We build labelling and sample-handling machines, whose small index tables and feed rollers each need a slow, strong, exactly stepped drive.
We want a compact geared stepper motor that fits our present plates, couplings and drivers.

1. Supply 5,000 a year, in regular call-offs.
2. It bolts to our 12 mm plates with four M4 screws on a 31 mm square, which reach 7 mm into it. A 26 mm H7 bore in the plate locates it.
3. The shaft is at the centre of that square: 8 mm in diameter, tip 28 mm from the mounting face, with a flat 12 mm long and 7 mm across.
4. It stands in a slot 43 mm square. The cable may leave through one side. The body reaches at most 85 mm behind the plate, and the mass is at most 650 g.
5. It drives and holds 1.5 N m in slow moves, and turns at up to 180 rpm. State the torque available at that speed.
6. The reduction is 10:1, with 0.072 degrees per full step at the shaft. Lost motion is at most 35 minutes of arc either way.
7. The shaft tip takes 73 N sideways and 50 N pushed toward the motor. A 20 N pull must find no free end play.
8. Our five-phase pentagon drivers run from 24 V DC and give 0.75 A a phase. Five bare-ended leads reach a terminal 500 mm away. Heat at rest is at most 6.2 W.
9. Winding current holds the position; we need no brake or feedback.
10. It works indoors in dry air, to IP30, and needs no greasing in service.
11. A worn gear unit can be changed without disturbing the windings or the rotor.
12. The maker should have the usual shop and suppliers of a small-motor firm: machining, gear cutting, presswork, casting, forging, sintering, moulding, heat treatment, plating, painting, winding and electronics assembly.

The designer's answer:

**What the brief loads**

The side load is the hard one: 73 N acts 28 mm in front of the mounting face, far outside any bearings that the pilot can hold. The torque asks 1.5 / (10 × 0.85) = 0.18 N m of the rotor, if the gears reach 85%. At 180 rpm the rotor turns at 1,800 rpm.

**1. Ten to one in one coaxial stage**

- An offset spur train has to return to the centre. With 18.5 mm of inside radius and two equal pairs, the centre distance is at most 10.5 mm and the last wheel has a radius of 8 mm. One mesh then carries 1,500 / 8 = 188 N.
- Two planetary stages allow bigger suns, but a second stage with planets, washers, carrier and plate adds 14.3 mm. The body becomes 88.8 mm, over the 85 mm limit.
- One planetary stage wins: sun 9 teeth, planets 36, fixed ring 81, module 0.3, so 1 + 81/9 = 10. Three planets at 6.75 mm radius carry 1,500 / (3 × 6.75) = 74 N a pin, or 37 N a mesh. Four would collide: their centres would be 9.5 mm apart and each is 11.1 mm across.
- Nine teeth would be undercut, so the sun is shifted outward by half a module and the planets inward by the same. The centre distance stays standard.

**2. Keeping the small sun strong**

The sun's root is 2.25 mm across. Even at the 0.21 N m that I estimate for a stalled motor, it twists at 16 × 210 / (π × 2.25³) = 94 MPa. Its teeth run on through a ground 3.2 mm shank, pressed into a 3.17 mm socket in the rotor shaft. It is case hardened all over. With the whole load on one planet I estimate 233 MPa of tooth bending, still to be tested.

**3. A short bearing pair for a long overhang**

- Two 688 bearings sit 11.2 mm apart. The front one carries 73 × 36.7 / 11.2 = 239 N and the rear one 166 N. Against a catalogue rating of about 1.2 kN, the side load alone gives over 100 million turns.
- The front bearing projects 2 mm from the housing's neck, which gains span and centres the pilot boss.
- A pilot cast in one with the housing would need no screws, but, closed to 8.6 mm round the shaft, it would block the front bearing and its retaining ring. The boss is therefore separate, 25.985 mm across, and held by three M2.5 screws.
- A snap ring takes the 50 N push. A wave washer of 25 N, backed by a sleeve, pushes the rear outer ring back and removes the clearance from both bearings.
- Shaft and carrier are one piece of 42CrMo4, so the pin holes can be drilled true to the journals. Bending at the retaining-ring groove is 73 × 22.9 / 43 = 39 MPa before stress concentration.

**4. Two units, joined by three screws**

The ring gear slides into the housing over a dowel. The motor's spigot clamps it, and a 0.1 mm gap at the outer joint makes sure of that. Three M2.5 × 25 screws pass from the front through the ring's rim, with 4.5 mm of thread in the motor's front cap. Four separate M3 tie screws hold the motor together, so the gearhead comes off a closed motor.

**5. Steps of 0.72 degrees from ten poles**

- The rotor has two cores of 50 teeth each, half a pitch apart, on either side of a ring magnet. Five phases give 360 / (50 × 10) = 0.72 degrees.
- Ten equally spaced poles would stand exactly five pitches apart, all in phase. Steps of 4.6, 5.6, 4.6, 5.6 and 4.6 pitches, twice over, give each neighbour its offset of three fifths.
- The rotor's flat bore is a quarter pitch off its teeth. Turning one core over gives the half pitch with a single die.
- The air gap is 0.05 mm, so the caps' turned lips centre the ground stack, and each cap's bearing seat is cut in the same chucking as its lips.
- The rotor shaft is austenitic stainless steel, so it does not short the magnet.

**6. Winding to the driver**

Each pole has 44 turns of 0.28 mm wire. A phase has 88 turns of about 70 mm, or 6.16 m: 0.0175 × 6.16 / 0.0616 = 1.75 Ω at 20 °C. Heat at rest, counting all five phases at full current, is 5 × 0.75² × 1.24 × 1.75 = 6.1 W with the winding at 80 °C, a temperature still to be confirmed by measurement. Fifty turns of 0.265 mm wire fill the same room and would hold 0.24 N m, but give about 7.7 W when as warm, over the 6.2 W limit. With 44 the holding estimate is 0.24 × 44 / 50 = 0.21 N m. A ring-shaped board closes the pentagon on ten terminal pins; loose splices would have to be insulated and held in the end cap. The cable's bushing has a flange trapped behind the rear cap's wall, which takes a pull off the solder.

**Making 5,000 a year**

- Housing and both caps: die-cast A380, drafted, with machining stock on the faces that locate parts; then turned, drilled and painted with the fits masked.
- Stator and rotor sheets: 0.5 mm M400-50A from progressive dies, 260,000 and 240,000 a year, interlocked by pegs and ground on the diameters that set the gap.
- Sun and planets: 16MnCr5, hobbed, case hardened and ground.
- Ring gear: 42CrMo4 tube, toughened before broaching so that no later quench warps it.
- Output shaft: turned from toughened bar and ground between centres.
- Boss, spacers, sleeve, posts and rotor shaft: turned.
- Retaining plate: stamped DC01, with the pin holes reamed.
- Insulators: moulded PA6 V0, with drafted slot liners.
- Cable bushing: TPU moulded round the cable.
- Connection board: etched FR4.
- Bought: bearings, magnet, pins, bushes, washers, shims, rings, screws, terminals, winding wire, cable, cable tie and grease.

**Assembly and service**

1. Fit insulators and terminals to the stack, wind the coils, lay on the board and solder pins and cores.
2. Press the front core up to the rotor shaft's collar; add magnet, rear core, spacer, shims, bearings and sun.
3. Press the pins into the carrier, and the rear bearing on to the output shaft.
4. Put dowel, snap ring, sleeve and wave washer into the housing, then the shaft from behind.
5. From the front add spacer, picked shims, front bearing, retaining ring and boss.
6. From behind add grease, ring gear, washers, planets, posts and retaining plate.
7. Lay a wave washer and the stator in the rear cap, lower in the rotor, add the front cap and fit the tie screws.
8. Slide on the gearhead, turning its shaft until the sun meshes, and fit the three screws.

To change a gear unit, unbolt the motor from the plate, remove those three screws and draw the gearhead off. The sun stays in the rotor shaft.

**Check against the brief**

| Need | Verdict |
|---|---|
| 5,000 a year | Tooling chosen for it; not costed |
| Mounting, pilot, shaft | Met: M4 threads 8 mm deep, pilot 25.985 mm, tip at 28 mm, flat 7 mm across and 12 mm long, its 0.5 mm end radius included |
| Slot, length, mass | Met: 42 mm frame in 43 mm, 74.5 mm of 85 mm, 580 g of 650 g |
| 1.5 N m | To be tested; estimated 0.21 N m holding × 10 × 0.85 = 1.8 N m |
| 180 rpm, and torque there | To be tested. I can't state the torque yet: it has to be measured at 1,800 rpm of the rotor, on the 24 V driver |
| 10:1, 0.072 degrees | Met: 1 + 81/9 = 10, and 0.72 / 10 = 0.072 |
| Lost motion | 23 minutes either way on drawn sizes: (0.06 mesh + 0.03 bush) / 6.75, halved. If the ring slipped to its dowel, about 10 more. To be tested |
| 73 N side load, 50 N push | Shaft met: with notch factors of 5 and 3, the groove's 39 MPa in bending and 17 MPa in torsion combine to about 215 MPa, against about 400 MPa in fatigue for toughened 42CrMo4; bearing seats and bearing life to be tested |
| No free play at 20 N pull | To be tested; the washer gives 25 N |
| Driver and heat | Driver met, with five leads: 0.75 A through a warm phase takes 1.6 V of the 24 V at rest. Heat to be tested: counting all five phases, 6.1 W with the winding at 80 °C |
| Lead length | Met: about 550 mm of sheath |
| No brake or feedback | Met: neither is fitted |
| IP30, greased for life | To be tested; the gap round the rear shaft end is about 1.4 mm |
| Gear unit change | Missed: three screws free the gearhead, but a worn sun means work on the rotor |

**A sun that stays behind**

The sun must come out of the closed motor with the gear unit, so that each new unit brings its own. The new joint's strength, its wear and the lost motion it adds have to be worked out. The model below still has the pressed sun, and I can't release it until that is changed.

**Limits and open points**

- The stalled motor can give 1.8 N m, above the gears' 1.5 N m, so the machine must not run into hard stops. I still have to ask the buyer whether it can; if so, the gears must be strengthened or a torque limiter added.
- No gear member floats, so the planets share load only as well as they are made. With one planet carrying everything, only tooth bending is estimated so far; the contact pressure on the teeth and the strength of pins and bushes have to be worked out before release.
- The rotor may run up to an estimated 0.054 mm off centre in a mean gap of 0.057 mm. The drawn limits allow a gap of only 0.05 mm, so the worst motors would rub: the fits must be tightened, or the gap widened and the torque estimated again. Every motor needs a rub check.
- A pull above 25 N compresses the washer, and the shaft moves until the boss stops it.
- The PA6 insulators limit the winding temperature, which must be measured.

design.py (build123d, millimetres) builds the pieces and their assembly, and ends with product, the parts list, where each made piece names the folder of its shop programs. Its other words: bodies: what moves as one, the first standing still; joins: how the copies of a body hold; joints: a tree, each at 0 in the pose drawn; flexible: thin and springy; couples: gears, screws, belts and cables; springs: their two ends; cables: drawn only; order: each copy with the way it comes from, and how far; show: about six seconds of the product at work; stands: false if it is held, hung or bolted down; mounted: what a wall, door or bench holds; planet: wheels on a carrier; in_place: wound, tied or threaded where it sits; yearly: how many are made in a year; spec: the ratings, loads, sizes and flows of such a product; drives: what moves each axis; tools: tool points with their payload; tolerances: datums, sizes and fits that matter, by piece. Part 1 of 2:

FILE: design.py
"""Five-phase hybrid stepper motor, 42 mm square, with a 10:1 planetary gearhead.

Every piece is built about z, which is the motor's axis, with y toward the cable.
Stations (names that end in _z) are measured forward from the mounting face.
"""
from math import acos, cos, degrees, hypot, pi, radians, sin, sqrt, tan

from build123d import *


# Frame
frame = 42
corner_d = 54
bolt_square = 31
housing_length = 27.5
front_cap_length = 10
stack_length = 26
rear_cap_length = 11
housing_draft = 0.6  # the sides lean in toward the mounting face
cap_draft = 1  # the sides lean in away from the stack
core_draft = 3
skin = 0.4  # machining stock on the castings
lead_in = 0.3
cast_fillet = 0.8

# Metric threads: pitch, tap drill, clearance hole
threads = {2: (0.4, 1.6, 2.2), 2.5: (0.45, 2.05, 2.9), 3: (0.5, 2.5, 3.4), 4: (0.7, 3.3, 4.5)}
drill_point = 118

# Mounting face: four M4 on the 31 mm square, pilot 26 -0.01/-0.02
mount_thread, mount_mouth = 4, 4.4
mount_depth = 8
mount_drill_depth = 10
field_d, field_depth = 38, 0.5
neck_d, neck_height = 25.5, 3
pilot_d, pilot_height = 26, 10
pilot_play = 0.015
boss_length = pilot_height - neck_height
boss_bore, boss_edge = 8.6, 0.2

# Socket screws in the boss and round it
screw_thread, screw_mouth, screw_pocket_d = 2.5, 2.7, 5
boss_screw_circle, boss_screw_angle, boss_pocket_depth = 21, 90, 3
boss_screw_length, boss_tap_depth, boss_drill_depth = 10, 7, 8.5
gear_screw_circle, gear_screw_angle = 32, 30
gear_screw_length, gear_screw_z = 25, -4

# Output shaft
shaft_d, shaft_reach, shaft_play = 8, 28, 0.01
flat_length, flat_across, flat_fillet = 12, 7, 0.5
flat_angle = -27
tip_chamfer, centre_d, centre_angle = 0.5, 2.6, 60

# Planetary stage, 1 + 81 / 9 = 10
module, pressure_angle, shift, tooth_thinning = 0.3, 20, 0.5, 0.03
sun_teeth, planet_teeth, ring_teeth, planet_count = 9, 36, 81, 3
ratio = 1 + ring_teeth / sun_teeth
orbit = module * (sun_teeth + planet_teeth) / 2
sun_d, ring_bore = 3.5, 23.6  # topped, for land on the sun's tips and to clear the planets' root fillets
sun_root_d = module * (sun_teeth - 2.5 + 2 * shift)
planet_d = module * (planet_teeth + 2 - 2 * shift)
planet_root_d = module * (planet_teeth - 2.5 - 2 * shift)
ring_root_d = module * (ring_teeth + 2.5 - 2 * shift)
ring_d, ring_width, ring_z = 37, 9, -24.5
planet_width, planet_bore, planet_z, bush_length = 8, 5, -24, 4
sun_width, sun_shank_d, sun_shank_length, sun_seat_depth, sun_seat_mouth = 8.7, 3.2, 5, 6, 3.8
pin_d, pin_length = 3, 16
washer_d, washer_t, planet_play = 6, 0.3, 0.1
carrier_d, carrier_t, carrier_centre_d = 21, 4, 4
plate_d, plate_t, plate_bore = 23, 1.5, 6
post_d, post_circle, plate_thread, plate_screw_length = 3.5, 17, 2, 14
post_length = planet_width + 2 * (washer_t + planet_play)
dowel_d, dowel_length, dowel_depth, dowel_angle = 2.5, 16, 3, 90
dowel_hole, dowel_hole_depth = 2.6, 4
grease_d, grease_bore, grease_grams = 26.5, 22, 1.5

# Fits, on the diameter
press = 0.02  # pins in reamed holes, bushes, pegs
sun_press = 0.03  # the sun's shank in the reamed rotor shaft
core_press = 0.05  # rotor shaft in the stamped bores
journal_press = 0.005  # k5 under the bearings
seat_play = 0.008  # 16 +0.002/+0.014, in which an outer ring slides
seat_press = 0.005  # 16 +0.002/-0.010, for the outer ring that locates the output
spigot_play = 0.02  # ring gear and motor spigot in the housing's 37 H6 bore
bush_play = 0.03
lip_play = 0.02  # of the stack between the caps' lips
joint_gap = 0.1  # between housing and front cap, so that the spigot clamps the ring gear

# Bands on the drawn sizes of those fits, and the zones in which their centres lie
sliding_band, fixed_band, journal_band, shaft_band = [-0.006, 0.006], [-0.005, 0.007], [-0.004, 0.002], [-0.005, 0.005]
bore_zone, seat_zone = 0.01, 0.02
pilot_band = [-0.007, 0.007]

# Bearings (bore, outside, width) and what locates them
# The front output bearing is shimmed between snap ring and boss; a wave washer pushes the rear one back, so that neither has clearance.
output_bearing = (8, 16, 5)  # 688 ZZ
rotor_bearing = (5, 16, 5)  # 625 ZZ
outer_bearing_z, end_play = 0, 0.05
collar_t, relief_d, relief_width = 0.4, 7.7, 0.8
spacer_d, spacer_play, spacer_edge = 10, 0.1, 0.15
sleeve_d, sleeve_bore = 15.9, 12.8
shim_t, shim_play = 0.2, 0.05  # shims are picked from 0.1 to 0.5, in steps of 0.05, to set the end play and the wave washers' preload
seat_shim_bore = 13  # this shim lies on the snap ring, and is picked to leave the outer ring 0.01 to 0.06 under the boss
clip_t, groove_d, groove_width = 0.8, 7.6, 0.9  # DIN 471, 8 x 0.8
clip_room_d, clip_room_z = 14.5, 6.4
snap_t, snap_width, snap_gap, snap_groove_d, snap_groove_width = 1.2, 1.7, 3, 16.5, 1.3  # snap ring SB 16
rotor_spacer_d, rotor_spacer_length, rotor_shim_d = 7.5, 2.3, 8
wave_d, wave_bore, wave_t, wave_gap, wave_free = 15.7, 12.5, 0.25, 0.8, 1.2  # 25 N as fitted
sliding_seat_d, fixed_seat_d, rotor_seat_d = output_bearing[1] + seat_play, output_bearing[1] - seat_press, rotor_bearing[1] + seat_play

# Cored hollows of the gear housing
chamber_d, hub_d, hub_z, cores_meet_z, pocket_d, pocket_z, rib_width = 27, 25, -11, -4, 35, -5, 5
corner_core_d, corner_core_circle, corner_core_depth, mount_core_d = 5, 45, 14, 3.1

# End caps
lip_height, stack_corner_d = 1.5, 50
rear_edge_r = 0.8
cap_mouth_d, cap_cone, cap_hub_d, cap_hub_gap = 38.2, 7.5, 20, 2
cap_room_d, cap_room_depth = 38.6, 3.5  # turned clear of the insulators and their wires
front_cavity_depth, rear_cavity_depth = 7, 9
spigot_bore, spigot_depth, spigot_dowel_depth = 26, 3.7, 4.3
front_shaft_hole, front_core_hole, rear_shaft_hole = 5.5, 4.8, 8  # the front one is a gap seal for the grease
shield_room_d, shield_room_angle = 12, 160
tie_thread, tie_length, tie_pocket_d, tie_pocket_depth = 3, 40, 6, 3
peg_relief_d, peg_relief_depth = 2.5, 1

# Magnetic circuit
sheet_t = 0.5
stator_sheets, core_sheets = round(stack_length / sheet_t), 24
rotor_d, air_gap, rotor_teeth, tooth_share = 25, 0.05, 50, 0.42
rotor_tooth_depth, stator_tooth_depth, pole_teeth = 0.7, 0.6, 4
tooth_pitch = 360 / rotor_teeth
tooth_width = tooth_share * pi * rotor_d / rotor_teeth
stator_bore = rotor_d + 2 * air_gap
narrow_step, wide_step = (4 + 3 / 5) * tooth_pitch, (5 + 3 / 5) * tooth_pitch
pole_angles = [half + (k + 1) // 2 * narrow_step + k // 2 * wide_step for half in (0, 180) for k in range(5)]
pole_width, shoe_width, shoe_back, yoke_d, slot_fillet = 2.7, 5.4, 13.7, 37.8, 0.4
peg_d, peg_height, peg_spot, rotor_peg_circle = 1.5, 0.25, (18, 11.5), 16
magnet_d, magnet_bore, magnet_t = 22, 6.2, 2
rotor_shaft_d, rotor_shaft_length, rotor_centre_d = 5, 49, 2
rotor_bore, rotor_flat, core_overhang = 6, 2.6, 0.1  # the flat is measured from the axis

# Winding and its insulators
liner_wall = 0.65
liner_gap, liner_length, liner_draft, liner_fillet = 0.05, 12.8, 0.5, 0.2
liner_lean = liner_length * tan(radians(liner_draft))
liner_root = liner_gap + liner_wall
liner_t, liner_levels = liner_root + liner_lean, ((0, 0), (-liner_length, liner_lean))
liner_lip, flange_t, flange_bore, flange_d = 6.4, 0.7, 25.6, 37.8
tab_t, tab_height, outer_tab_width, board_height = 0.7, 2.8, 3, 4
wire_d, coil_turns, coil_gap, needle_lane = 0.28, 44, 0.05, 1.1  # 48% copper, and a lane for a 0.9 needle in the narrow slots
coil_from, coil_length, coil_corner = shoe_back + liner_t + coil_gap, 2.8, 0.1
coil_to = coil_from + coil_length
coil_window = (pole_width + 2 * liner_t, stack_length + 2 * (flange_t + coil_corner))
phase_ohms, phase_amps, crossover_r = 1.75, 0.75, 18.4
terminal_size, terminal_length, terminal_seat_d, terminal_r, terminal_post_width = 0.5, 5, 0.6, 13.6, 2

# Connection board
board_d, board_bore, board_flat, board_t, terminal_hole = 36, 21.5, 14.6, 0.8, 0.9
# Every second pole is 72 electrical degrees on, so phases A to E start on these poles; each ends on the opposite one
phase_poles = (0, 2, 4, 6, 8)
lead_pad_r, lead_slots = 16, {"blue": 3, "red": 1, "orange": 4, "green": 5, "black": 0}

# Cable and bushing
cable_d, core_d, strand_d, core_lay_r, cable_z = 5, 1.3, 0.5, 1.2, 3.8
bushing_proud, bushing_collar_d, bushing_collar_height = 0.2, 6.4, 1
notch_width, notch_depth, notch_wall, notch_draft, cable_grip = 6.8, 7.3, 1.05, 1.5, 0.2
anchor_width, anchor_t, anchor_top, anchor_step, anchor_play = 11, 2, 8.6, 0.8, 0.2
strap_width, strap_t, strap_neck, strap_head, turn_pitch = 2.5, 1, 2.5, (4.5, 4.5, 4), 5.5

# Stations along the axis
stack_front_z = -housing_length - front_cap_length
stack_rear_z = stack_front_z - stack_length
rear_z = stack_rear_z - rear_cap_length
ring_front_z = ring_z + ring_width
carrier_z = planet_z + planet_width + washer_t + planet_play
plate_z = planet_z - washer_t - planet_play - plate_t
inner_bearing_z = carrier_z + carrier_t + collar_t
wave_z = inner_bearing_z + output_bearing[2]
snap_z = outer_bearing_z - shim_t - snap_t
spigot_top = ring_z - stack_front_z
shim_z = outer_bearing_z + output_bearing[2]
boss_seat_depth = shim_z + end_play - neck_height
groove_z = shim_z + shim_t + clip_t - groove_width
sun_z = ring_z
rotor_shaft_z = sun_z - rotor_shaft_length
core_length = core_sheets * sheet_t
front_seat_depth = rotor_spacer_length + shim_t + rotor_bearing[2]
rear_seat_depth = front_seat_depth + wave_gap


def polar(r, angle):
    return r * cos(radians(angle)), r * sin(radians(angle))


def on_pole(angle, along, across):
    """A point that is given along and across the pole at that angle."""
    (x, y), (dx, dy) = polar(along, angle), polar(across, angle + 90)
    return x + dx, y + dy


def spaced(d, count, first):
    return [polar(d / 2, first + 360 * k / count) for k in range(count)]


def lean(height, draft):
    return height * tan(radians(draft))


def coil_side(along):
    """How far a coil stands from its pole's centre line: up to the needle's lane."""
    return lean(along, narrow_step / 2) - needle_lane / 2 / cos(radians(narrow_step / 2))


bolt_spots = [(x * bolt_square / 2, y * bolt_square / 2) for x, y in ((1, 1), (-1, 1), (-1, -1), (1, -1))]
boss_screw_spots = spaced(boss_screw_circle, 3, boss_screw_angle)
gear_screw_spots = spaced(gear_screw_circle, 3, gear_screw_angle)
dowel_spot = polar(gear_screw_circle / 2, dowel_angle)
corner_core_spots = spaced(corner_core_circle, 4, 45)
pin_spots = spaced(2 * orbit, planet_count, 0)
peg_spots = [(x * a, y * b) for a, b in (peg_spot, peg_spot[::-1]) for x in (1, -1) for y in (1, -1)]
rotor_peg_spots = spaced(rotor_peg_circle, 4, 0)
post_spots = spaced(post_circle, planet_count, 180 / planet_count)
terminal_spots = [polar(terminal_r, angle) for angle in pole_angles]
slots = list(zip(pole_angles, [*pole_angles[1:], 360]))
lead_angles = {colour: sum(slots[k]) / 2 for colour, k in lead_slots.items()}


# Sketches and cutters that several pieces share

def half_section(*points):
    """The (radius, z) outline of a turned shape."""
    with BuildSketch(Plane.XZ) as section:
        Polygon(*points, align=None)
    return section.sketch


def sleeve_section(bore, outside, length, edge, z=0):
    """A plain ring's section, with its four edges broken."""
    with BuildSketch(Plane.XZ) as section:
        with Locations((bore / 2, z)):
            Rectangle((outside - bore) / 2, length, align=Align.MIN)
        if edge:
            chamfer(section.vertices(), edge)
    return section.sketch


def frame_outline(z, corners):
    with BuildSketch(Plane.XY.offset(z)) as outline:
        Rectangle(frame, frame)
        Circle(corners / 2, mode=Mode.INTERSECT)
    return outline.sketch


def discs(z, d, spots=((0, 0),)):
    with BuildSketch(Plane.XY.offset(z)) as pattern:
        with Locations(*spots):
            Circle(d / 2)
    return pattern.sketch


def drilled(d, depth, mouth, thread=None, thread_depth=0):
    """The room of a countersunk hole that runs down from z = 0 and ends in the drill's point."""
    r, top = d / 2, (thread or d) / 2
    step = [(top, -thread_depth), (r, -thread_depth)] if thread else []
    with BuildPart() as room:
        revolve(half_section((0, 0), (mouth / 2, 0), (top, top - mouth / 2), *step, (r, -depth),
                             (0, -depth - r / tan(radians(drill_point / 2)))), Axis.Z)
    return room.part


def centre_depth(d):
    """How deep the cone of a centre hole is, from a mouth of that size."""
    return d / 2 / tan(radians(centre_angle / 2))


def flank(teeth, profile_shift, thinning, r):
    """Degrees from the middle of an involute tooth to its flank at radius r."""
    alpha, pitch_r = radians(pressure_angle), module * teeth / 2
    at_r = acos(min(pitch_r * cos(alpha) / r, 1))
    thickness = module * (pi / 2 + 2 * profile_shift * tan(alpha)) - thinning
    return degrees(thickness / (2 * pitch_r) + tan(alpha) - alpha - tan(at_r) + at_r)


def gear_outline(teeth, profile_shift, thinning, root_d, tip_d):
    """Spur teeth, the first of them on +x."""
    root, tip, pitch = root_d / 2, tip_d / 2, 360 / teeth
    foot = max(root, module * teeth / 2 * cos(radians(pressure_angle)))
    half = {r: flank(teeth, profile_shift, thinning, r) for r in (foot, (foot + tip) / 2, tip)}
    with BuildLine() as tooth:
        for side in (-1, 1):
            ThreePointArc(*(polar(r, side * angle) for r, angle in half.items()))
            if foot > root:
                Line(polar(root, side * half[foot]), polar(foot, side * half[foot]))
        CenterArc((0, 0), tip, -half[tip], 2 * half[tip])
        CenterArc((0, 0), root, half[foot], pitch - 2 * half[foot])
    with BuildSketch() as outline:
        add(Face(Wire([edge.rotate(Axis.Z, k * pitch) for k in range(teeth) for edge in tooth.edges()])))
    return outline.sketch


def slot_outline(first, second, inset, shoe, z=0, corner=slot_fillet, mouth=True):
    """The winding slot between the poles at two angles, drawn in by inset, with its mouth between shoes of that width."""
    side, back, r = pole_width / 2 + inset, shoe_back + inset, yoke_d / 2 - inset
    wall = [(sqrt(r ** 2 - side ** 2), side), (back, side), (back, shoe / 2), *([(rotor_d / 2 - 1, shoe / 2)] if mouth else [])]
    points = [*(on_pole(first, u, v) for u, v in wall), *(on_pole(second, u, -v) for u, v in reversed(wall))]
    with BuildSketch(Plane.XY.offset(z)) as slot:
        with BuildLine():
            Polyline(*points)
            ThreePointArc(points[-1], polar(r, (first + second) / 2), points[0])
        make_face()
        fillet([v for v in slot.vertices() if any(hypot(v.X - x, v.Y - y) < 0.01 for x, y in points[:2] + points[-2:])], corner)
    return slot.sketch


# Gearhead

def make_gear_housing(machined=True):
    """Die casting with the mounting face at z = 0."""
    back, face = -housing_length - skin, -field_depth
    seat_r, sliding_r, fixed_r, bore_core_d = ring_d / 2, sliding_seat_d / 2, fixed_seat_d / 2, output_bearing[1] - 1.5 * skin
    with BuildPart() as housing:
        extrude(frame_outline(back, corner_d), skin - back, taper=housing_draft)
        extrude(discs(skin, field_d), face - skin, taper=10, mode=Mode.SUBTRACT)
        extrude(discs(face, neck_d), neck_height + skin - face, taper=2)
        fillet([e for e in housing.edges().filter_by(GeomType.CIRCLE).filter_by_position(Axis.Z, face, face) if e.radius < field_d / 2 - 1], 0.5)
        # Cores: ring gear seat, carrier chamber and bearing bore
        floor = ring_front_z - skin
        extrude(discs(back, ring_d - 1.5 * skin), floor - back, taper=2, mode=Mode.SUBTRACT)
        extrude(discs(floor, chamber_d), hub_z - floor, taper=core_draft, mode=Mode.SUBTRACT)
        extrude(discs(hub_z, bore_core_d), cores_meet_z - hub_z, taper=core_draft, mode=Mode.SUBTRACT)
        extrude(discs(neck_height + skin, bore_core_d), cores_meet_z - neck_height - skin, taper=core_draft, mode=Mode.SUBTRACT)
        # Six pockets between the ribs that carry the screws and the dowel
        with BuildSketch(Plane.XY.offset(floor)) as pockets:
            Circle(pocket_d / 2)
            Circle(hub_d / 2, mode=Mode.SUBTRACT)
            with PolarLocations(gear_screw_circle / 2, 6, gear_screw_angle):
                Rectangle(pocket_d - hub_d, rib_width, mode=Mode.SUBTRACT)
            fillet(pockets.vertices(), 1.5)
        extrude(amount=pocket_z - floor, taper=core_draft, mode=Mode.SUBTRACT)
        fillet(housing.edges(Select.LAST).group_by(Axis.Z)[-1], cast_fillet)
        extrude(discs(back, corner_core_d, corner_core_spots), corner_core_depth + skin, taper=2.5, mode=Mode.SUBTRACT)
        extrude(discs(skin, mount_core_d, bolt_spots), -mount_depth - skin, taper=2, mode=Mode.SUBTRACT)
        if machined:
            # Turned from behind in one chucking: joint face, ring gear seat, both bearing seats and the snap ring's groove
            groove_r, groove_end = snap_groove_d / 2, snap_z + snap_groove_width
            revolve(half_section((0, back), (corner_d, back), (corner_d, -housing_length), (seat_r + lead_in, -housing_length),
                                 (seat_r, lead_in - housing_length), (seat_r, ring_front_z), (sliding_r + lead_in, ring_front_z),
                                 (sliding_r + lead_in, hub_z), (sliding_r, hub_z + lead_in), (sliding_r, snap_z), (groove_r, snap_z),
                                 (groove_r, groove_end), (fixed_r, groove_end), (fixed_r, neck_height), (0, neck_height)), Axis.Z, mode=Mode.SUBTRACT)
            # Turned from the front: mounting face, neck and the mouth of the bore
            revolve(half_section((neck_d / 2 + 1, 0), (corner_d, 0), (corner_d, neck_height + 1), (0, neck_height + 1), (0, neck_height - lead_in),
                                 (fixed_r, neck_height - lead_in), (fixed_r + lead_in, neck_height), (neck_d / 2 + 1, neck_height)), Axis.Z, mode=Mode.SUBTRACT)
            with Locations(*bolt_spots):
                add(drilled(threads[mount_thread][1], mount_drill_depth, mount_mouth, mount_thread, mount_depth), mode=Mode.SUBTRACT)
            with Locations(*((x, y, neck_height) for x, y in boss_screw_spots)):
                add(drilled(threads[screw_thread][1], boss_drill_depth, screw_mouth, screw_thread, boss_tap_depth), mode=Mode.SUBTRACT)
            with Locations(*gear_screw_spots):
                CounterBoreHole(threads[screw_thread][2] / 2, screw_pocket_d / 2, -gear_screw_z, -floor)
            with Locations(Location((*dowel_spot, ring_front_z), (180, 0, 0))):
                add(drilled(dowel_d - press, dowel_hole_depth, dowel_d + 2 * lead_in), mode=Mode.SUBTRACT)
    return housing.part


def make_pilot_boss():
    """Bearing cap and pilot; z = 0 lies on the housing's neck."""
    r, seat_r, room = (pilot_d - pilot_play) / 2, sliding_seat_d / 2, clip_room_z - neck_height
    with BuildPart() as boss:
        revolve(half_section((seat_r + lead_in, 0), (r - boss_edge, 0), (r, boss_edge), (r, boss_length - lead_in), (r - lead_in, boss_length),
                             (boss_bore / 2, boss_length), (boss_bore / 2, room), (clip_room_d / 2, room), (clip_room_d / 2, boss_seat_depth),
                             (seat_r, boss_seat_depth), (seat_r, lead_in)), Axis.Z)
        with BuildSketch(Plane.XY.offset(boss_length)):
            with PolarLocations(boss_screw_circle / 2, 3, boss_screw_angle):
                SlotCenterPoint((screw_pocket_d / 2, 0), (0, 0), screw_pocket_d)
        extrude(amount=-boss_pocket_depth, mode=Mode.SUBTRACT)
        with Locations(*boss_screw_spots):
            Hole(threads[screw_thread][2] / 2)
    return boss.part


def make_output_shaft():
    """One piece with the planet carrier, so that the pins run true to the journals; z = 0 lies in the mounting face."""
    r, end_r, disc_r, flat_y = (shaft_d + journal_press) / 2, (shaft_d - shaft_play) / 2, carrier_d / 2, flat_across - shaft_d / 2
    groove_end, disc_front, relief_end = groove_z + groove_width, carrier_z + carrier_t, inner_bearing_z + relief_width
    with BuildPart() as shaft:
        revolve(half_section((0, carrier_z + centre_depth(carrier_centre_d)), (carrier_centre_d / 2, carrier_z), (disc_r - lead_in, carrier_z),
                             (disc_r, carrier_z + lead_in), (disc_r, disc_front - lead_in), (disc_r - lead_in, disc_front), (spacer_d / 2, disc_front),
                             (spacer_d / 2, inner_bearing_z), (relief_d / 2, inner_bearing_z), (relief_d / 2, relief_end), (r, relief_end),
                             (r, groove_z), (groove_d / 2, groove_z), (groove_d / 2, groove_end), (end_r, groove_end),
                             (end_r, shaft_reach - tip_chamfer), (end_r - tip_chamfer, shaft_reach), (centre_d / 2, shaft_reach),
                             (0, shaft_reach - centre_depth(centre_d))), Axis.Z)
        with BuildSketch(Plane.YZ):
            with Locations((flat_y, shaft_reach - flat_length)):
                RectangleRounded(r, 2 * flat_length, flat_fillet, align=Align.MIN)
        extrude(amount=shaft_d, both=True, mode=Mode.SUBTRACT)
        # Holes for the planet pins, and threads for the retaining plate
        with Locations(*(Location((x, y, carrier_z), (180, 0, 0)) for x, y in pin_spots)):
            add(drilled(pin_d - press, carrier_t, pin_d + 2 * lead_in), mode=Mode.SUBTRACT)
        extrude(discs(carrier_z, plate_thread, post_spots), carrier_t, mode=Mode.SUBTRACT)
    return shaft.part


def make_carrier_post():
    """Three of them hold the retaining plate off the carrier, which leaves the planets their end play."""
    with BuildPart() as post:
        revolve(sleeve_section(threads[plate_thread][2], post_d, post_length, 0), Axis.Z)
        chamfer(post.edges().filter_by(GeomType.CIRCLE).group_by(SortBy.RADIUS)[-1], spacer_edge)
    return post.part


def make_retaining_plate():
    with BuildPart() as plate:
        with BuildSketch():
            Circle(plate_d / 2)
            Circle(plate_bore / 2, mode=Mode.SUBTRACT)
            with Locations(*post_spots):
                Circle(threads[plate_thread][2] / 2, mode=Mode.SUBTRACT)
        extrude(amount=plate_t)
        with Locations(*((x, y, plate_t) for x, y in pin_spots)):
            CounterSinkHole((pin_d - press) / 2, pin_d / 2 + lead_in, counter_sink_angle=90)
    return plate.part


def make_bearing_spacer():
    with BuildPart() as spacer:
        revolve(sleeve_section(shaft_d + spacer_play, spacer_d, outer_bearing_z - shim_t - wave_z, spacer_edge), Axis.Z)
    return spacer.part


def make_preload_sleeve():
    """Backs the wave washer that spreads the outer rings of the output bearings."""
    with BuildPart() as sleeve:
        revolve(sleeve_section(sleeve_bore, sleeve_d, snap_z - wave_z - wave_gap, spacer_edge), Axis.Z)
    return sleeve.part


def make_ring_gear():
    """Slides into the housing over the dowel, and is clamped by the motor's spigot."""
    with BuildPart() as ring:
        revolve(sleeve_section(ring_bore, ring_d - spigot_play, ring_width, lead_in), Axis.Z)
        extrude(gear_outline(ring_teeth, -shift, -tooth_thinning, ring_bore - 0.1, ring_root_d), ring_width, mode=Mode.SUBTRACT)
        with Locations(*gear_screw_spots):
            Hole(threads[screw_thread][2] / 2)
        with Locations((*dowel_spot, ring_width)):
            CounterSinkHole(dowel_hole / 2, dowel_hole / 2 + lead_in, counter_sink_angle=90)
    return ring.part


def make_planet():
    with BuildPart() as planet:
        extrude(gear_outline(planet_teeth, -shift, tooth_thinning, planet_root_d, planet_d), planet_width)
        revolve(sleeve_section(planet_bore, planet_d + 0.1, planet_width, lead_in), Axis.Z, mode=Mode.INTERSECT)
    return planet.part


def sun_cone():
    """Where the cone between the sun's shank and its full teeth begins and ends; it seats in the mouth of the rotor shaft."""
    return [centre_depth(d) - centre_depth(sun_seat_mouth) for d in (sun_shank_d, sun_d)]


def make_sun():
    """Full teeth forward of z = 0; behind it they are ground down to a splined shank."""
    r, shank_r, (cone_from, cone_to) = sun_d / 2, sun_shank_d / 2, sun_cone()
    with BuildPart() as sun:
        revolve(half_section((0, -sun_shank_length), (shank_r - lead_in, -sun_shank_length), (shank_r, lead_in - sun_shank_length), (shank_r, cone_from),
                             (r, cone_to), (r, sun_width - lead_in), (r - lead_in, sun_width), (0, sun_width)), Axis.Z)
        extrude(gear_outline(sun_teeth, shift, tooth_thinning, sun_root_d, sun_d + 0.05), sun_width + 1, both=True, mode=Mode.INTERSECT)
    return sun.part


# Motor

def cap_casting(length, cavity_depth, shaft_hole, seat_depth, edge_r=0):
    """What both end caps share as cast; z = 0 lies on the stack and z points away from it."""
    rim, seat_r = -lip_height - skin, rotor_bearing[1] / 2
    hub_top = cap_hub_gap - skin
    with BuildPart() as cap:
        extrude(frame_outline(rim, corner_d), length - rim, taper=cap_draft)
        if edge_r:
            fillet(cap.edges().filter_by_position(Axis.Z, rim + 1, length + 1), edge_r)
        extrude(discs(rim, stack_corner_d - 1.5 * skin), lip_height, taper=core_draft, mode=Mode.SUBTRACT)
        # Room for the end turns, round the bearing hub
        revolve(half_section((0, -skin), (cap_mouth_d / 2, -skin), (cap_mouth_d / 2 - lean(cavity_depth, cap_cone), cavity_depth),
                             (cap_hub_d / 2 + lean(cavity_depth - hub_top, core_draft), cavity_depth), (cap_hub_d / 2, hub_top), (0, hub_top)), Axis.Z, mode=Mode.SUBTRACT)
        fillet(cap.edges().filter_by_position(Axis.Z, cavity_depth, cavity_depth).filter_by(GeomType.CIRCLE), cast_fillet)
        extrude(discs(hub_top, 2 * seat_r - 1.5 * skin), seat_depth - cap_hub_gap, taper=core_draft, mode=Mode.SUBTRACT)
        fillet(cap.edges(Select.LAST).filter_by(GeomType.CIRCLE).sort_by(Axis.Z)[-1], cast_fillet)
        extrude(discs(seat_depth - skin, shaft_hole), length + skin - seat_depth, taper=core_draft, mode=Mode.SUBTRACT)
    return cap.part


def cap_turning(seat_depth):
    """What one chucking cuts on a cap: lips, stack face, room for the insulator, hub and bearing seat."""
    lip_r, seat_r, clear_r = stack_corner_d / 2, rotor_seat_d / 2, cap_hub_d / 2 + 1
    return half_section((0, -lip_height - 1), (corner_d, -lip_height - 1), (corner_d, -lip_height), (lip_r + lead_in, -lip_height),
                        (lip_r, lead_in - lip_height), (lip_r, 0), (cap_room_d / 2, 0), (cap_room_d / 2, cap_room_depth), (clear_r, cap_room_depth),
                        (clear_r, cap_hub_gap), (seat_r + lead_in, cap_hub_gap), (seat_r, cap_hub_gap + lead_in), (seat_r, seat_depth), (0, seat_depth))


def make_front_cap(machined=True):
    """Carries the front rotor bearing; its spigot closes the gearhead and clamps the ring gear."""
    face, top, spigot_r, joint = front_cap_length + skin, spigot_top, (ring_d - spigot_play) / 2, front_cap_length - joint_gap
    with BuildPart() as cap:
        add(cap_casting(face, front_cavity_depth, front_core_hole, front_seat_depth))
        with BuildSketch(Plane.XY.offset(face)):
            Circle(ring_d / 2 + skin)
            Circle(spigot_bore / 2, mode=Mode.SUBTRACT)
        extrude(amount=top + skin - face, taper=core_draft)
        fillet(cap.edges(Select.LAST).filter_by(GeomType.CIRCLE).group_by(Axis.Z)[0].sort_by(SortBy.RADIUS)[-1], cast_fillet)
        # Room for the carrier's screws and pins
        extrude(discs(face, spigot_bore), top - spigot_depth - face, taper=core_draft, mode=Mode.SUBTRACT)
        fillet(cap.edges(Select.LAST).filter_by(GeomType.CIRCLE).group_by(Axis.Z)[0].sort_by(SortBy.RADIUS)[-1], cast_fillet)
        extrude(discs(-skin, peg_relief_d, peg_spots), peg_relief_depth + skin, taper=5, mode=Mode.SUBTRACT)
        if machined:
            revolve(cap_turning(front_seat_depth), Axis.Z, mode=Mode.SUBTRACT)
            with Locations(Location((0, 0, front_seat_depth), (180, 0, 0))):
                CounterSinkHole(front_shaft_hole / 2, shield_room_d / 2, counter_sink_angle=shield_room_angle)
            revolve(half_section((0, top), (spigot_r - lead_in, top), (spigot_r, top - lead_in), (spigot_r, joint),
                                 (corner_d, joint), (corner_d, top + 1), (0, top + 1)), Axis.Z, mode=Mode.SUBTRACT)
            with Locations(*bolt_spots):
                Hole(tie_thread / 2)
            extrude(discs(top, screw_thread, gear_screw_spots), front_cavity_depth - 1 - top, mode=Mode.SUBTRACT)
            with Locations((*dowel_spot, top)):
                add(drilled(dowel_hole, spigot_dowel_depth, dowel_hole + 2 * lead_in), mode=Mode.SUBTRACT)
    return cap.part


def bushing_notch():
    """The notch through the rear cap's wall, and the pocket behind it for the bushing's flange."""
    pocket_depth = anchor_top + anchor_play + skin
    with BuildPart() as notch:
        with BuildSketch(Plane.XY.offset(-skin)):
            with Locations((0, frame / 2)):
                Rectangle(notch_width + 2 * lean(notch_depth + skin, notch_draft), 2 * (notch_wall + anchor_t))
        extrude(amount=notch_depth + skin, taper=notch_draft)
        with BuildSketch(Plane.XY.offset(-skin)):
            with Locations((0, frame / 2 - notch_wall + lean(skin, notch_draft))):
                RectangleRounded(anchor_width + 2 * (anchor_play + lean(pocket_depth, notch_draft)), 2 * anchor_t, 0.5, align=(Align.CENTER, Align.MAX))
        extrude(amount=pocket_depth, taper=notch_draft)
    return notch.part


def make_rear_cap(machined=True):
    """Carries the rear rotor bearing, the cable bushing and the heads of the tie screws."""
    seat = rear_cap_length - tie_pocket_depth
    with BuildPart() as cap:
        add(cap_casting(rear_cap_length, rear_cavity_depth, rear_shaft_hole, rear_seat_depth, rear_edge_r))
        # Cored pockets for the heads of the tie screws
        extrude(discs(seat, tie_pocket_d, bolt_spots), tie_pocket_depth, taper=-core_draft, mode=Mode.SUBTRACT)
        add(bushing_notch(), mode=Mode.SUBTRACT)
        if machined:
            revolve(cap_turning(rear_seat_depth), Axis.Z, mode=Mode.SUBTRACT)
            with Locations(*bolt_spots):
                Hole(threads[tie_thread][2] / 2)
    return cap.part


def interlocked(outline, spots):
    """A sheet with half-sheared pegs, which sit in the pits of the next sheet."""
    with BuildPart() as sheet:
        extrude(outline, sheet_t)
        extrude(discs(sheet_t, peg_d + press, spots), peg_height)
        extrude(discs(0, peg_d, spots), peg_height, mode=Mode.SUBTRACT)
    return sheet.part


def pole_grooves():
    """The gaps between the four teeth of every pole."""
    with BuildSketch() as grooves:
        with Locations(*(Rot(0, 0, angle) for angle in pole_angles)):
            with PolarLocations(stator_bore / 2, pole_teeth - 1, -tooth_pitch, (pole_teeth - 1) * tooth_pitch):
                Rectangle(2 * stator_tooth_depth, pi * stator_bore / rotor_teeth - tooth_width)
    return grooves.sketch


def make_stator_lamination():
    """Ten poles of four teeth each; the teeth of neighbours are offset by three fifths of a pitch."""
    with BuildSketch() as outline:
        add(frame_outline(0, stack_corner_d - lip_play))
        Circle(stator_bore / 2, mode=Mode.SUBTRACT)
        add([slot_outline(first, second, 0, shoe_width) for first, second in slots], mode=Mode.SUBTRACT)
        add(pole_grooves(), mode=Mode.SUBTRACT)
        with Locations(*bolt_spots):
            Circle(threads[tie_thread][2] / 2, mode=Mode.SUBTRACT)
    return interlocked(outline.sketch, peg_spots)


def rotor_outline(outside=rotor_d):
    """The teeth stand a quarter pitch off the flat of the bore, so a core that is turned over is offset by half a pitch."""
    with BuildSketch() as bore:
        Circle(rotor_bore / 2)
        with Locations((0, rotor_flat)):
            Rectangle(rotor_bore, rotor_bore, align=(Align.CENTER, Align.MIN), mode=Mode.SUBTRACT)
    with BuildSketch() as outline:
        Circle(outside / 2)
        with PolarLocations(rotor_d / 2, rotor_teeth, tooth_pitch / 4):
            Rectangle(2 * rotor_tooth_depth, pi * rotor_d / rotor_teeth - tooth_width, mode=Mode.SUBTRACT)
        add(bore.sketch, mode=Mode.SUBTRACT)
    return outline.sketch


def make_rotor_lamination():
    return interlocked(rotor_outline(), rotor_peg_spots)


def make_rotor_shaft():
    """z = 0 is the rear end. The cores are pressed up to the collar and clocked by the flat; the front is reamed for the sun."""
    r, seat_r, collar_r, end = (rotor_shaft_d + journal_press) / 2, (rotor_bore + core_press) / 2, rotor_spacer_d / 2, rotor_shaft_length
    first, last = stack_rear_z + core_overhang - rotor_shaft_z, stack_front_z - rotor_shaft_z
    socket_r, floor = (sun_shank_d - sun_press) / 2, end - sun_seat_depth
    with BuildPart() as shaft:
        revolve(half_section((0, centre_depth(rotor_centre_d)), (rotor_centre_d / 2, 0), (r - lead_in, 0), (r, lead_in), (r, first),
                             (seat_r - spacer_edge, first), (seat_r, first + spacer_edge), (seat_r, last), (collar_r, last),
                             (collar_r, last + rotor_spacer_length), (r, last + rotor_spacer_length), (r, end - lead_in), (r - lead_in, end),
                             (sun_seat_mouth / 2, end), (socket_r, end - centre_depth(sun_seat_mouth - 2 * socket_r)), (socket_r, floor),
                             (0, floor - socket_r / tan(radians(drill_point / 2)))), Axis.Z)
        with Locations((0, rotor_flat + core_press / 2, 0)):
            Box(2 * collar_r, collar_r, end, align=(Align.CENTER, Align.MIN, Align.MIN), mode=Mode.SUBTRACT)
    return shaft.part


def make_rotor_spacer():
    with BuildPart() as spacer:
        revolve(sleeve_section(rotor_shaft_d + spacer_play, rotor_spacer_d, rotor_spacer_length, spacer_edge), Axis.Z)
    return spacer.part


def liner_room(first, second):
    """The room for the wire inside one liner."""
    with BuildPart() as room:
        loft([slot_outline(first, second, liner_root + less, liner_lip + 2 * less, z, liner_fillet) for z, less in liner_levels], ruled=True)
    return room.part


def slot_liner(first, second):
    """A channel of even wall that narrows toward its tip, down one slot from z = 0."""
    with BuildPart() as liner:
        loft([slot_outline(first, second, liner_gap + less, liner_lip + tab_t, z, mouth=False) for z, less in liner_levels], ruled=True)
        add(liner_room(first, second), mode=Mode.SUBTRACT)
    return liner.part


def on_poles(z, start, end, width):
    """A rectangle on every pole, from start to end along it."""
    with BuildSketch(Plane.XY.offset(z)) as pattern:
        with Locations(*(Rot(0, 0, angle) * Pos((start + end) / 2, 0) for angle in pole_angles)):
            Rectangle(end - start, width)
    return pattern.sketch


def make_front_insulator(outer_height=tab_height):
    """Flange on the stack at z = 0, ten liners down the slots, and tabs that hold the end turns."""
    liners = [slot_liner(first, second) for first, second in slots]
    with BuildPart() as insulator:
        with BuildSketch():
            Circle(flange_d / 2)
            Circle(flange_bore / 2, mode=Mode.SUBTRACT)
            add([slot_outline(first, second, liner_root, liner_lip, corner=liner_fillet) for first, second in slots], mode=Mode.SUBTRACT)
        extrude(amount=flange_t)
        add(liners)
        extrude(on_poles(flange_t, shoe_back + liner_root - tab_t, shoe_back + liner_root, liner_lip), tab_height - flange_t)
        extrude(on_poles(flange_t, coil_to + coil_gap, coil_to + coil_gap + tab_t, outer_tab_width), outer_height - flange_t, taper=liner_draft)
    return insulator.part


def make_rear_insulator():
    """The same, with a post for a terminal pin on every pole, and taller outer tabs on which the connection board lies."""
    with BuildPart() as insulator:
        add(make_front_insulator(board_height))
        extrude(on_poles(flange_t, flange_bore / 2, shoe_back + liner_root, terminal_post_width), tab_height - flange_t)
        extrude(discs(flange_t, terminal_seat_d, terminal_spots), tab_height, mode=Mode.SUBTRACT)
    return insulator.part


def make_coil():
    """One pole's winding, on the pole that lies along x; z = 0 is the middle of the stack."""
    width, length = coil_window
    with BuildPart() as coil:
        for along in (coil_from, coil_to):
            build = coil_side(along) - width / 2
            with BuildSketch(Plane.YZ.offset(along)):
                RectangleRounded(width + 2 * build, length + 2 * build, coil_corner + build)
        loft(ruled=True)
        with BuildSketch(Plane.YZ):
            RectangleRounded(width, length, coil_corner)
        extrude(amount=frame / 2, mode=Mode.SUBTRACT)
    return coil.part


def board_outline():
    """A ring with a flat, past which the cable's cores rise to the open side."""
    with BuildSketch() as outline:
        Circle(board_d / 2)
        Circle(board_bore / 2, mode=Mode.SUBTRACT)
        with Locations((0, board_flat)):
            Rectangle(board_d, board_d, align=(Align.CENTER, Align.MIN), mode=Mode.SUBTRACT)
    return outline.sketch


def make_connection_board():
    with BuildPart() as board:
        extrude(board_outline(), board_t)
        extrude(discs(0, terminal_hole, terminal_spots), board_t, mode=Mode.SUBTRACT)
    return board.part


def make_cable_bushing():
    """Strain relief of 95 Shore A, moulded on to the sheath; z = 0 lies on the stack and y = 0 in the cap's outer face."""
    neck_width, wall_lean = notch_width + cable_grip, lean(anchor_top, notch_draft)
    foot_y = flange_d / 2 + liner_gap - frame / 2
    with BuildPart() as bushing:
        # The neck follows the notch's draft, and is squeezed by it
        with BuildSketch(Plane.XZ.offset(-bushing_proud)):
            Trapezoid(neck_width + 2 * lean(notch_depth, notch_draft), notch_depth + cable_grip / 2, 90 - notch_draft, align=(Align.CENTER, Align.MIN))
        extrude(amount=bushing_proud + notch_wall + wall_lean)
        with BuildSketch(Plane.XZ):
            with Locations((0, cable_z)):
                Circle(bushing_collar_d / 2)
        extrude(amount=-bushing_collar_height)
        # One unbroken flange bears on the wall at both sides of the notch and above it; its foot clears the insulator
        with BuildSketch(Plane.YZ):
            Polygon((-notch_wall, 0), (-notch_wall - wall_lean, anchor_top), (-notch_wall - wall_lean - anchor_t, anchor_top),
                    (-notch_wall - anchor_t, anchor_step), (foot_y, anchor_step), (foot_y, 0), align=None)
        extrude(amount=anchor_width / 2, both=True)
        with Locations(Location((0, 0, cable_z), (90, 0, 0))):
            Hole((cable_d - cable_grip) / 2)
    return bushing.part


# Bought parts

def make_sleeve(bore, outside, length, edge=0):
    with BuildPart() as sleeve:
        revolve(sleeve_section(bore, outside, length, edge), Axis.Z)
    return sleeve.part


def make_inner_ring(bore, outside, width):
    return make_sleeve(bore, bore + 0.32 * (outside - bore), width)


def make_outer_ring(bore, outside, width):
    with BuildPart() as ring:
        revolve(sleeve_section(bore + 0.375 * (outside - bore), outside, width, 0), Axis.Z)
        chamfer(ring.edges().filter_by(GeomType.CIRCLE).group_by(SortBy.RADIUS)[-1], lead_in)
    return ring.part


def make_pin(d, length):
    with BuildPart() as pin:
        Cylinder(d / 2, length, align=(Align.CENTER, Align.CENTER, Align.MIN))
        chamfer(pin.edges().filter_by(GeomType.CIRCLE), d / 10)
    return pin.part


def make_terminal_pin():
    """Square wire, whose corners bite into a round hole and into the turns wrapped on it."""
    with BuildPart() as pin:
        with BuildSketch():
            RectangleRounded(terminal_size, terminal_size, 0.05)
        extrude(amount=terminal_length)
    return pin.part


def make_socket_screw(length):
    """ISO 4762, M2.5."""
    r, head_r, head, key, edge = screw_thread / 2, 2.25, 2.5, 2, 0.25
    with BuildPart() as screw:
        revolve(half_section((0, -length), (r - lead_in, -length), (r, lead_in - length), (r, 0), (head_r, 0), (head_r, head - edge),
                             (head_r - edge, head), (0, head)), Axis.Z)
        with BuildSketch(Plane.XY.offset(head)):
            RegularPolygon(key / 2, 6, major_radius=False)
        extrude(amount=-0.55 * head, mode=Mode.SUBTRACT)
    return screw.part


def make_pan_screw(thread, length, head_d, head):
    """Cross-recessed."""
    r, edge = thread / 2, thread / 10
    with BuildPart() as screw:
        revolve(half_section((0, -length), (r - edge, -length), (r, edge - length), (r, 0), (head_d / 2, 0), (head_d / 2, head), (0, head)), Axis.Z)
        fillet(screw.edges().sort_by(Axis.Z)[-1], head / 2)
        with BuildSketch(Plane.XY.offset(head)):
            Rectangle(thread, thread / 4)
            Rectangle(thread / 4, thread)
        extrude(amount=-0.6 * head, mode=Mode.SUBTRACT)
    return screw.part


def make_snap_ring():
    """SB 16, for a bore."""
    with BuildPart() as ring:
        with BuildSketch():
            Circle(snap_groove_d / 2)
            Circle(snap_groove_d / 2 - snap_width, mode=Mode.SUBTRACT)
            Rectangle(snap_gap, snap_groove_d, align=(Align.CENTER, Align.MIN), mode=Mode.SUBTRACT)
        extrude(amount=snap_t)
    return ring.part


def make_retaining_ring():
    """DIN 471, 8 x 0.8."""
    with BuildPart() as ring:
        with BuildSketch():
            with Locations((0, -0.3)):
                Circle(groove_d / 2 + 1.2)
            with Locations((-1.7, 5.2), (1.7, 5.2)):
                Circle(1.3)
                Circle(0.6, mode=Mode.SUBTRACT)
            Circle(groove_d / 2, mode=Mode.SUBTRACT)
            Rectangle(1, shaft_d, align=(Align.CENTER, Align.MIN), mode=Mode.SUBTRACT)
        extrude(amount=clip_t)
    return ring.part


def make_wave_washer():
    """Three waves, at their free height; z = 0 is the middle of the gap."""
    rise = (wave_free - wave_t) / 2
    rims = [Edge.make_spline([Vector(*polar(d / 2, a), rise * cos(radians(3 * a)) - wave_t / 2) for a in range(0, 360, 15)], periodic=True)
            for d in (wave_bore, wave_d)]
    with BuildPart() as washer:
        add(Solid.extrude(Face.make_surface_from_curves(*rims), (0, 0, wave_t)))
    return washer.part


def make_cable_tie():
    """Round four turns of the cable, which run along x."""
    inside, upward = turn_pitch + cable_d - 3 * cable_grip, (Align.CENTER, Align.CENTER, Align.MIN)
    with BuildPart() as tie:
        with BuildSketch(Plane.YZ):
            RectangleRounded(inside + 2 * strap_t, inside + 2 * strap_t, cable_d / 2 + strap_t)
            RectangleRounded(inside, inside, cable_d / 2, mode=Mode.SUBTRACT)
        extrude(amount=strap_width / 2, both=True)
        with Locations((0, 0, inside / 2)):
            Box(strap_width, 2 * strap_t, strap_neck, align=upward)
        with Locations((0, 0, inside / 2 + strap_neck)):
            Box(*strap_head, align=upward)
            Box(strap_width, strap_t, strap_head[2] + 1, align=upward)
    return tie.part



motor = Location((0, 0, frame / 2), (90, 0, 0))
hank = Pos(-24, 33, 82) * Rot(0, 0, 45) * Rot(-25, 0, 0)  # where the tie holds the coiled cable
carrier_angle = flat_angle
sun_angle = ratio * carrier_angle + 180 / sun_teeth
planet_spin = -ring_teeth / planet_teeth
planet_angles = [carrier_angle + 360 * k / planet_count for k in range(planet_count)]
wave_zs = (stack_rear_z - rear_seat_depth, wave_z)
posts_at = spaced(post_circle, planet_count, carrier_angle + 180 / planet_count)


def ahead(z, angle=0, spot=(0, 0)):
    """A piece at station z that faces forward."""
    return motor * Pos(*spot, z) * Rot(0, 0, angle)


def astern(z, angle=0, spot=(0, 0)):
    """A piece at station z that faces to the rear."""
    return ahead(z, angle, spot) * Rot(0, 180, 0)


def on_pins(z):
    return [ahead(z, angle * (1 + planet_spin), polar(orbit, angle)) for angle in planet_angles]

if __name__ == "__main__":
    stator_sheet, rotor_sheet, coil, planet = make_stator_lamination(), make_rotor_lamination(), make_coil(), make_planet()
    tie_screw, plate_screw = make_pan_screw(tie_thread, tie_length, 5.5, 2), make_pan_screw(plate_thread, plate_screw_length, 4, 1.6)
    post, wave_washer, terminal = make_carrier_post(), make_wave_washer(), make_terminal_pin()
    boss_screw, gear_screw = make_socket_screw(boss_screw_length), make_socket_screw(gear_screw_length)
    pin, bush = make_pin(pin_d, pin_length), make_sleeve(pin_d + bush_play, planet_bore + press, bush_length, 0.2)
    washer = make_sleeve(pin_d + 0.1, washer_d, washer_t)
    output_shim, rotor_shim = (make_sleeve(bore + shim_play, outside, shim_t) for bore, outside in ((shaft_d, spacer_d), (rotor_shaft_d, rotor_shim_d)))
    rotor_bearing_zs = (stack_front_z + rotor_spacer_length + shim_t, stack_rear_z - front_seat_depth)
    assembly = Compound(children=[
        ahead(0) * make_gear_housing(),  # Gear housing-1
        ahead(neck_height) * make_pilot_boss(),  # Pilot boss-1
        *[ahead(pilot_height - boss_pocket_depth, 0, spot) * boss_screw for spot in boss_screw_spots],  # Boss screw
        *[ahead(gear_screw_z, 0, spot) * gear_screw for spot in gear_screw_spots],  # Gearhead screw
        ahead(ring_z) * make_ring_gear(),  # Ring gear-1
        astern(ring_front_z + dowel_depth, 0, dowel_spot) * make_pin(dowel_d, dowel_length),  # Ring dowel-1
        *[ahead(z) * make_outer_ring(*output_bearing) for z in (inner_bearing_z, outer_bearing_z)],  # Output bearing outer ring
        *[ahead(z) * make_inner_ring(*output_bearing) for z in (inner_bearing_z, outer_bearing_z)],  # Output bearing inner ring
        ahead(0, flat_angle) * make_output_shaft(),  # Output shaft-1
        ahead(wave_z) * make_bearing_spacer(),  # Bearing spacer-1
        ahead(wave_z + wave_gap) * make_preload_sleeve(),  # Preload sleeve-1
        ahead(snap_z) * make_snap_ring(),  # Snap ring-1
        ahead(snap_z + snap_t) * make_sleeve(seat_shim_bore, sleeve_d, shim_t),  # Seat shim-1
        *[ahead(z) * output_shim for z in (outer_bearing_z - shim_t, shim_z)],  # Output shim
        ahead(shim_z + shim_t) * make_retaining_ring(),  # Retaining ring-1
        *[ahead(plate_z + plate_t, 0, spot) * post for spot in posts_at],  # Carrier post
        *[place * pin for place in on_pins(carrier_z + carrier_t - pin_length)],  # Planet pin
        *[place * washer for z in (planet_z + planet_width + planet_play, plate_z + plate_t) for place in on_pins(z)],  # Thrust washer
        *[place * planet for place in on_pins(planet_z)],  # Planet
        *[place * bush for z in (planet_z, planet_z + bush_length) for place in on_pins(z)],  # Planet bush
        ahead(plate_z, carrier_angle) * make_retaining_plate(),  # Retaining plate-1
        *[astern(plate_z, 0, spot) * plate_screw for spot in posts_at],  # Plate screw
        ahead(ring_front_z) * make_sleeve(grease_bore, grease_d, hub_z - ring_front_z),  # Grease-1
        ahead(stack_front_z) * make_front_cap(),  # Front cap-1
        astern(stack_rear_z) * make_rear_cap(),  # Rear cap-1
        *[astern(rear_z + tie_pocket_depth, 0, spot) * tie_screw for spot in bolt_spots],  # Tie screw
        *[ahead(stack_rear_z + k * sheet_t) * stator_sheet for k in range(stator_sheets)],  # Stator lamination
        ahead(stack_front_z) * make_front_insulator(),  # Front insulator-1
        astern(stack_rear_z) * make_rear_insulator(),  # Rear insulator-1
        *[astern(stack_rear_z + stack_length / 2) * Rot(0, 0, angle) * coil for angle in pole_angles],  # Coil
        *[astern(stack_rear_z - flange_t) * Pos(*spot) * terminal for spot in terminal_spots],  # Terminal pin
        astern(stack_rear_z - board_height) * make_connection_board(),  # Connection board-1
        astern(stack_rear_z, 0, (0, frame / 2)) * make_cable_bushing(),  # Cable bushing-1
        ahead(rotor_shaft_z) * make_rotor_shaft(),  # Rotor shaft-1
        *[ahead(stack_front_z - core_length + k * sheet_t) * rotor_sheet for k in range(core_sheets)],  # Rotor lamination
        *[astern(stack_rear_z + core_length - k * sheet_t) * rotor_sheet for k in range(core_sheets)],  # Rotor lamination
        ahead(stack_rear_z + core_length) * make_sleeve(magnet_bore, magnet_d, magnet_t, 0.2),  # Magnet-1
        astern(stack_rear_z) * make_rotor_spacer(),  # Rotor spacer-1
        *[place * rotor_shim for place in (ahead(stack_front_z + rotor_spacer_length), astern(stack_rear_z - rotor_spacer_length))],  # Rotor shim
        *[ahead(z) * make_outer_ring(*rotor_bearing) for z in rotor_bearing_zs],  # Rotor bearing outer ring
        *[ahead(z) * make_inner_ring(*rotor_bearing) for z in rotor_bearing_zs],  # Rotor bearing inner ring
        *[ahead(z + wave_gap / 2) * wave_washer for z in wave_zs],  # Wave washer
        ahead(sun_z, sun_angle) * make_sun(),  # Sun-1
        hank * make_cable_tie(),  # Cable tie-1
    ])


def copies(name, count, first=1):
    return [f"{name}-{k}" for k in range(first, first + count)]


def point(x, y, z):
    """From the motor's coordinates to the product's."""
    return [x, -z, y + frame / 2]


def in_cap(x, y, z):
    """From the rear cap's coordinates to the product's."""
    return point(-x, y, stack_rear_z - z)


def run(d, finish, points, start=None, end=None):
    """A cable that runs smoothly through the points."""
    spots = [Vector(*p) for p in points]
    legs = [b - a for a, b in zip(spots, spots[1:])]
    ways = [Vector(*start) if start else legs[0], *(a.normalized() * b.length + b.normalized() * a.length for a, b in zip(legs, legs[1:])),
            Vector(*end) if end else legs[-1]]
    return {"d": d, "finish": finish, "through": [["frame", list(p), list(way.normalized())] for p, way in zip(spots, ways)]}


def made(name, material, finish, **more):
    return {name: {"folder": name.lower().replace(" ", "_"), "material": material, "finish": finish, **more}}


def on_round(d, z, angle=45):
    """A point on a face at that diameter and height, in its piece's coordinates."""
    return [*polar(d / 2, angle), z]


def held(d, z, size, angle=45, **more):
    """A round face, and the band on its drawn size."""
    return {"at": on_round(d, z, angle), "size": size, **more}


def cap_bands(*more):
    """An end cap is measured from its stack face and its lips, which centre the bearing seat on the stator."""
    lip_z = -lip_height / 2
    return {"datums": [on_round(stack_corner_d - 1, 0), on_round(stack_corner_d, lip_z)],
            "features": [held(stack_corner_d, lip_z, "JS6"), held(rotor_seat_d, front_seat_depth - 1, sliding_band, position=seat_zone), *more]}


forward, rearward = [0, -1, 0], [0, 1, 0]


def put(names, way, travel=60):
    return {"put": [names] if isinstance(names, str) else names, "from": way, "travel": travel}


def bearing(name, k):
    return [f"{name} bearing inner ring-{k}", f"{name} bearing outer ring-{k}"]


stator_stack = copies("Stator lamination", stator_sheets)
front_core, rear_core = copies("Rotor lamination", core_sheets), copies("Rotor lamination", core_sheets, core_sheets + 1)
coils, pins, planets = copies("Coil", len(pole_angles)), copies("Planet pin", planet_count), copies("Planet", planet_count)
bushes = list(zip(copies("Planet bush", planet_count), copies("Planet bush", planet_count, planet_count + 1)))
terminals, posts, plate_screws = copies("Terminal pin", len(pole_angles)), copies("Carrier post", planet_count), copies("Plate screw", planet_count)
front_washers, rear_washers = copies("Thrust washer", planet_count), copies("Thrust washer", planet_count, planet_count + 1)

# The bushing is fused to the sheath over 4 mm, and its flange takes a pull. The cores run on unbroken inside the sheath
sheath_y, sheath_end, sheath_way = frame / 2 - notch_wall - anchor_t, (-32, 20, 74), (-0.5, -0.7, -0.5)
in_tie = [tuple((hank * Pos(0, y * turn_pitch / 2, z * turn_pitch / 2)).position) for y, z in ((1, 1), (-1, 1), (-1, -1), (1, -1))]
sheath = [in_cap(0, sheath_y, cable_z), in_cap(0, frame / 2 + 2, cable_z), (0, 66, 60), (-8, 61, 75), (-18, 48, 83),
          in_tie[0], (-42, 28, 80), (-59, 31, 63), (-58, 43, 46), (-41, 59, 42), (-21, 62, 55), (-13, 48, 75),
          in_tie[1], (-37, 24, 84), (-53, 23, 67), (-55, 38, 45), (-38, 52, 38), (-18, 57, 50), (-12, 45, 69),
          in_tie[2], (-35, 17, 81), (-50, 14, 66), (-53, 29, 49), (-39, 49, 45), (-22, 52, 61), (-20, 47, 70),
          in_tie[3], sheath_end]
# In the cap each core leaves the sheath at an angle round it, and swings over the board's open side on a lane (radius, height)
core_lanes = {"blue": (234, 15.8, 5.7), "red": (306, 15.8, 5.7), "orange": (162, 16.2, 7.4), "green": (90, 14.2, 7.4), "black": (18, 16.2, 7.4)}
core_colours = {"blue": "#2f8fe0", "red": "#c0283c", "orange": "#e8701a", "green": "#22b573", "black": "#151515"}
core_angles, sheath_cut = {"blue": 120, "red": 48, "green": -24, "black": -96, "orange": -168}, Plane(sheath_end, (0.7, -0.5, 0), sheath_way)
free_ends = {"blue": [(-38, 11, 69), (-43, 4, 59), (-43, -9, 47), (-47, -21, 34), (-47, -25, 25), (-29, -18, 1)],
             "red": [(-36, 9, 69), (-38, 0, 60), (-45, -9, 48), (-49, -17, 38), (-51, -22, 31), (-44, -27, 1)],
             "orange": [(-35, 8, 65), (-35, -3, 59), (-39, -13, 51), (-46, -25, 41), (-46, -27, 34), (-37, -24, 1)],
             "green": [(-34, 8, 68), (-37, -2, 61), (-44, -10, 49), (-47, -21, 37), (-45, -22, 29), (-37, -30, 1)],
             "black": [(-34, 9, 64), (-37, 0, 56), (-47, -8, 45), (-51, -21, 38), (-51, -25, 32), (-44, -31, 1)]}
cables = [run(cable_d, "black rubber", sheath, end=sheath_way)]
for colour, (lay, lane_r, lane_z) in core_lanes.items():
    finish, (*insulated, bare, tip) = core_colours[colour] + " plastic", free_ends[colour]
    (x, z), sweep = polar(core_lay_r, lay), lead_angles[colour] - 90
    side = 1 if sweep > 0 else -1
    lane = [in_cap(*polar(lane_r, 90 + side * a), lane_z) for a in range(22, round(abs(sweep)) - 12, 15)]
    pad = in_cap(*polar(lead_pad_r, lead_angles[colour]), board_height + board_t)
    cables += [run(core_d, finish, [in_cap(x, sheath_y, cable_z + z), *lane, pad], (side / 3, (lane_z - cable_z) / 4, -1)),
               run(core_d, finish, [sheath_cut.from_local_coords(polar(core_lay_r, core_angles[colour])), *insulated], sheath_way),
               run(strand_d, "tin", [insulated[-1], bare]),
               run(core_d, finish, [bare, tip])]

# Each phase is one wire: from a terminal pin round its pole, half way round the front insulator, round the opposite pole to its pin
coil_top = flange_t + coil_corner + coil_side(coil_from) - coil_window[0] / 2
cables += [run(wire_d, "copper", [in_cap(*polar(coil_from + wire_d, angle), coil_top), in_cap(*polar(coil_from, angle), tab_height + wire_d),
                                  in_cap(*polar(terminal_r, angle), tab_height + 2 * wire_d)]) for angle in pole_angles]
for k, angle in enumerate(pole_angles[pole] for pole in phase_poles):
    level, start = -stack_length - flange_t - (k + 1) * (wire_d + coil_gap), coil_to - 1
    way = [on_pole(angle, start, coil_side(start) - 0.5), *(polar(crossover_r, angle + a) for a in range(18, 163, 12)),
           on_pole(angle + 180, start, 0.5 - coil_side(start))]
    cables.append(run(wire_d, "copper", [in_cap(x, y, level) for x, y in way]))

product = {
    "name": "Geared five-phase stepper motor, 42 mm square, 10:1",
    "yearly": 5000,
    "pieces": {
        **made("Gear housing", "aluminium A380", "#b9b9bd paint"),
        **made("Pilot boss", "aluminium 6061-T6", "aluminium"),
        **made("Output shaft", "alloy steel 42CrMo4", "steel"),
        **made("Bearing spacer", "free-cutting steel 11SMnPb30", "steel"),
        **made("Preload sleeve", "free-cutting steel 11SMnPb30", "steel"),
        **made("Carrier post", "free-cutting steel 11SMnPb30", "steel"),
        **made("Retaining plate", "steel DC01", "steel"),
        **made("Ring gear", "alloy steel 42CrMo4", "steel"),
        **made("Planet", "case-hardening steel 16MnCr5", "steel"),
        **made("Sun", "case-hardening steel 16MnCr5", "steel"),
        **made("Front cap", "aluminium A380", "#b0b0b4 paint"),
        **made("Rear cap", "aluminium A380", "#b0b0b4 paint"),
        **made("Stator lamination", "electrical steel M400-50A", "black paint"),
        **made("Rotor lamination", "electrical steel M400-50A", "steel"),
        **made("Rotor shaft", "stainless steel 303", "stainless steel"),
        **made("Rotor spacer", "aluminium 6061-T6", "aluminium"),
        **made("Front insulator", "PA6 V0", "white plastic"),
        **made("Rear insulator", "PA6 V0", "white plastic"),
        **made("Connection board", "FR4", "green plastic"),
        **made("Cable bushing", "TPU", "black rubber"),
        # Only the wire is bought: the maker winds the coils with a needle winder and varnishes them
        "Coil": {"bought": f"enamelled copper wire {wire_d} mm, class B, 3.1 m: {coil_turns} turns wound in place", "material": "copper", "finish": "copper", "grams": 1.8},
        "Terminal pin": {"bought": f"tinned brass terminal pin, {terminal_size} square x {terminal_length}", "material": "brass C260", "finish": "tin"},
        # The fill for life is worked into all teeth and thrust washers. It is drawn as the bead that stays against the ring's teeth
        "Grease": {"bought": f"lithium EP gear grease NLGI 2, -30 to 130 C, {grease_grams} g", "material": "grease", "finish": "#c89a3c plastic", "grams": grease_grams},
        "Magnet": {"bought": f"NdFeB ring magnet N35SH {magnet_d} x {magnet_bore} x {magnet_t}, poles on its faces", "material": "steel", "finish": "nickel", "grams": 5.2},
        # All four bearings are greased and have two shields (ZZ), which keep the gear grease from the air gap and the outside
        "Rotor bearing inner ring": {"bought": "BEARING 625"},
        "Rotor bearing outer ring": {"bought": "BEARING 625"},
        "Output bearing inner ring": {"bought": "BEARING 688"},
        "Output bearing outer ring": {"bought": "BEARING 688"},
        "Wave washer": {"bought": f"wave washer for a 16 mm bearing, {wave_bore} x {wave_d} x {wave_t}", "material": "spring steel", "finish": "blackened steel", "flexible": True},
        "Planet pin": {"bought": f"hardened and ground dowel pin ISO 8734 {pin_d} x {pin_length}", "material": "bearing steel 100Cr6", "finish": "steel"},
        "Planet bush": {"bought": f"oil-filled sintered bronze bush ISO 2795 {pin_d} x {planet_bore} x {bush_length}", "material": "sintered bronze", "finish": "bronze"},
        "Thrust washer": {"bought": f"hardened shim washer DIN 988 {pin_d} x {washer_d} x {washer_t}", "material": "spring steel", "finish": "steel"},
        "Output shim": {"bought": f"shim washer {shaft_d} x {spacer_d} x {shim_t}", "material": "spring steel", "finish": "steel"},
        "Seat shim": {"bought": f"shim washer {seat_shim_bore} x {sleeve_d} x {shim_t}", "material": "spring steel", "finish": "steel"},
        "Rotor shim": {"bought": f"shim washer {rotor_shaft_d} x {rotor_shim_d} x {shim_t}", "material": "spring steel", "finish": "steel"},
        "Retaining ring": {"bought": f"circlip DIN 471 {shaft_d} x {clip_t}", "material": "spring steel", "finish": "blackened steel", "flexible": True},
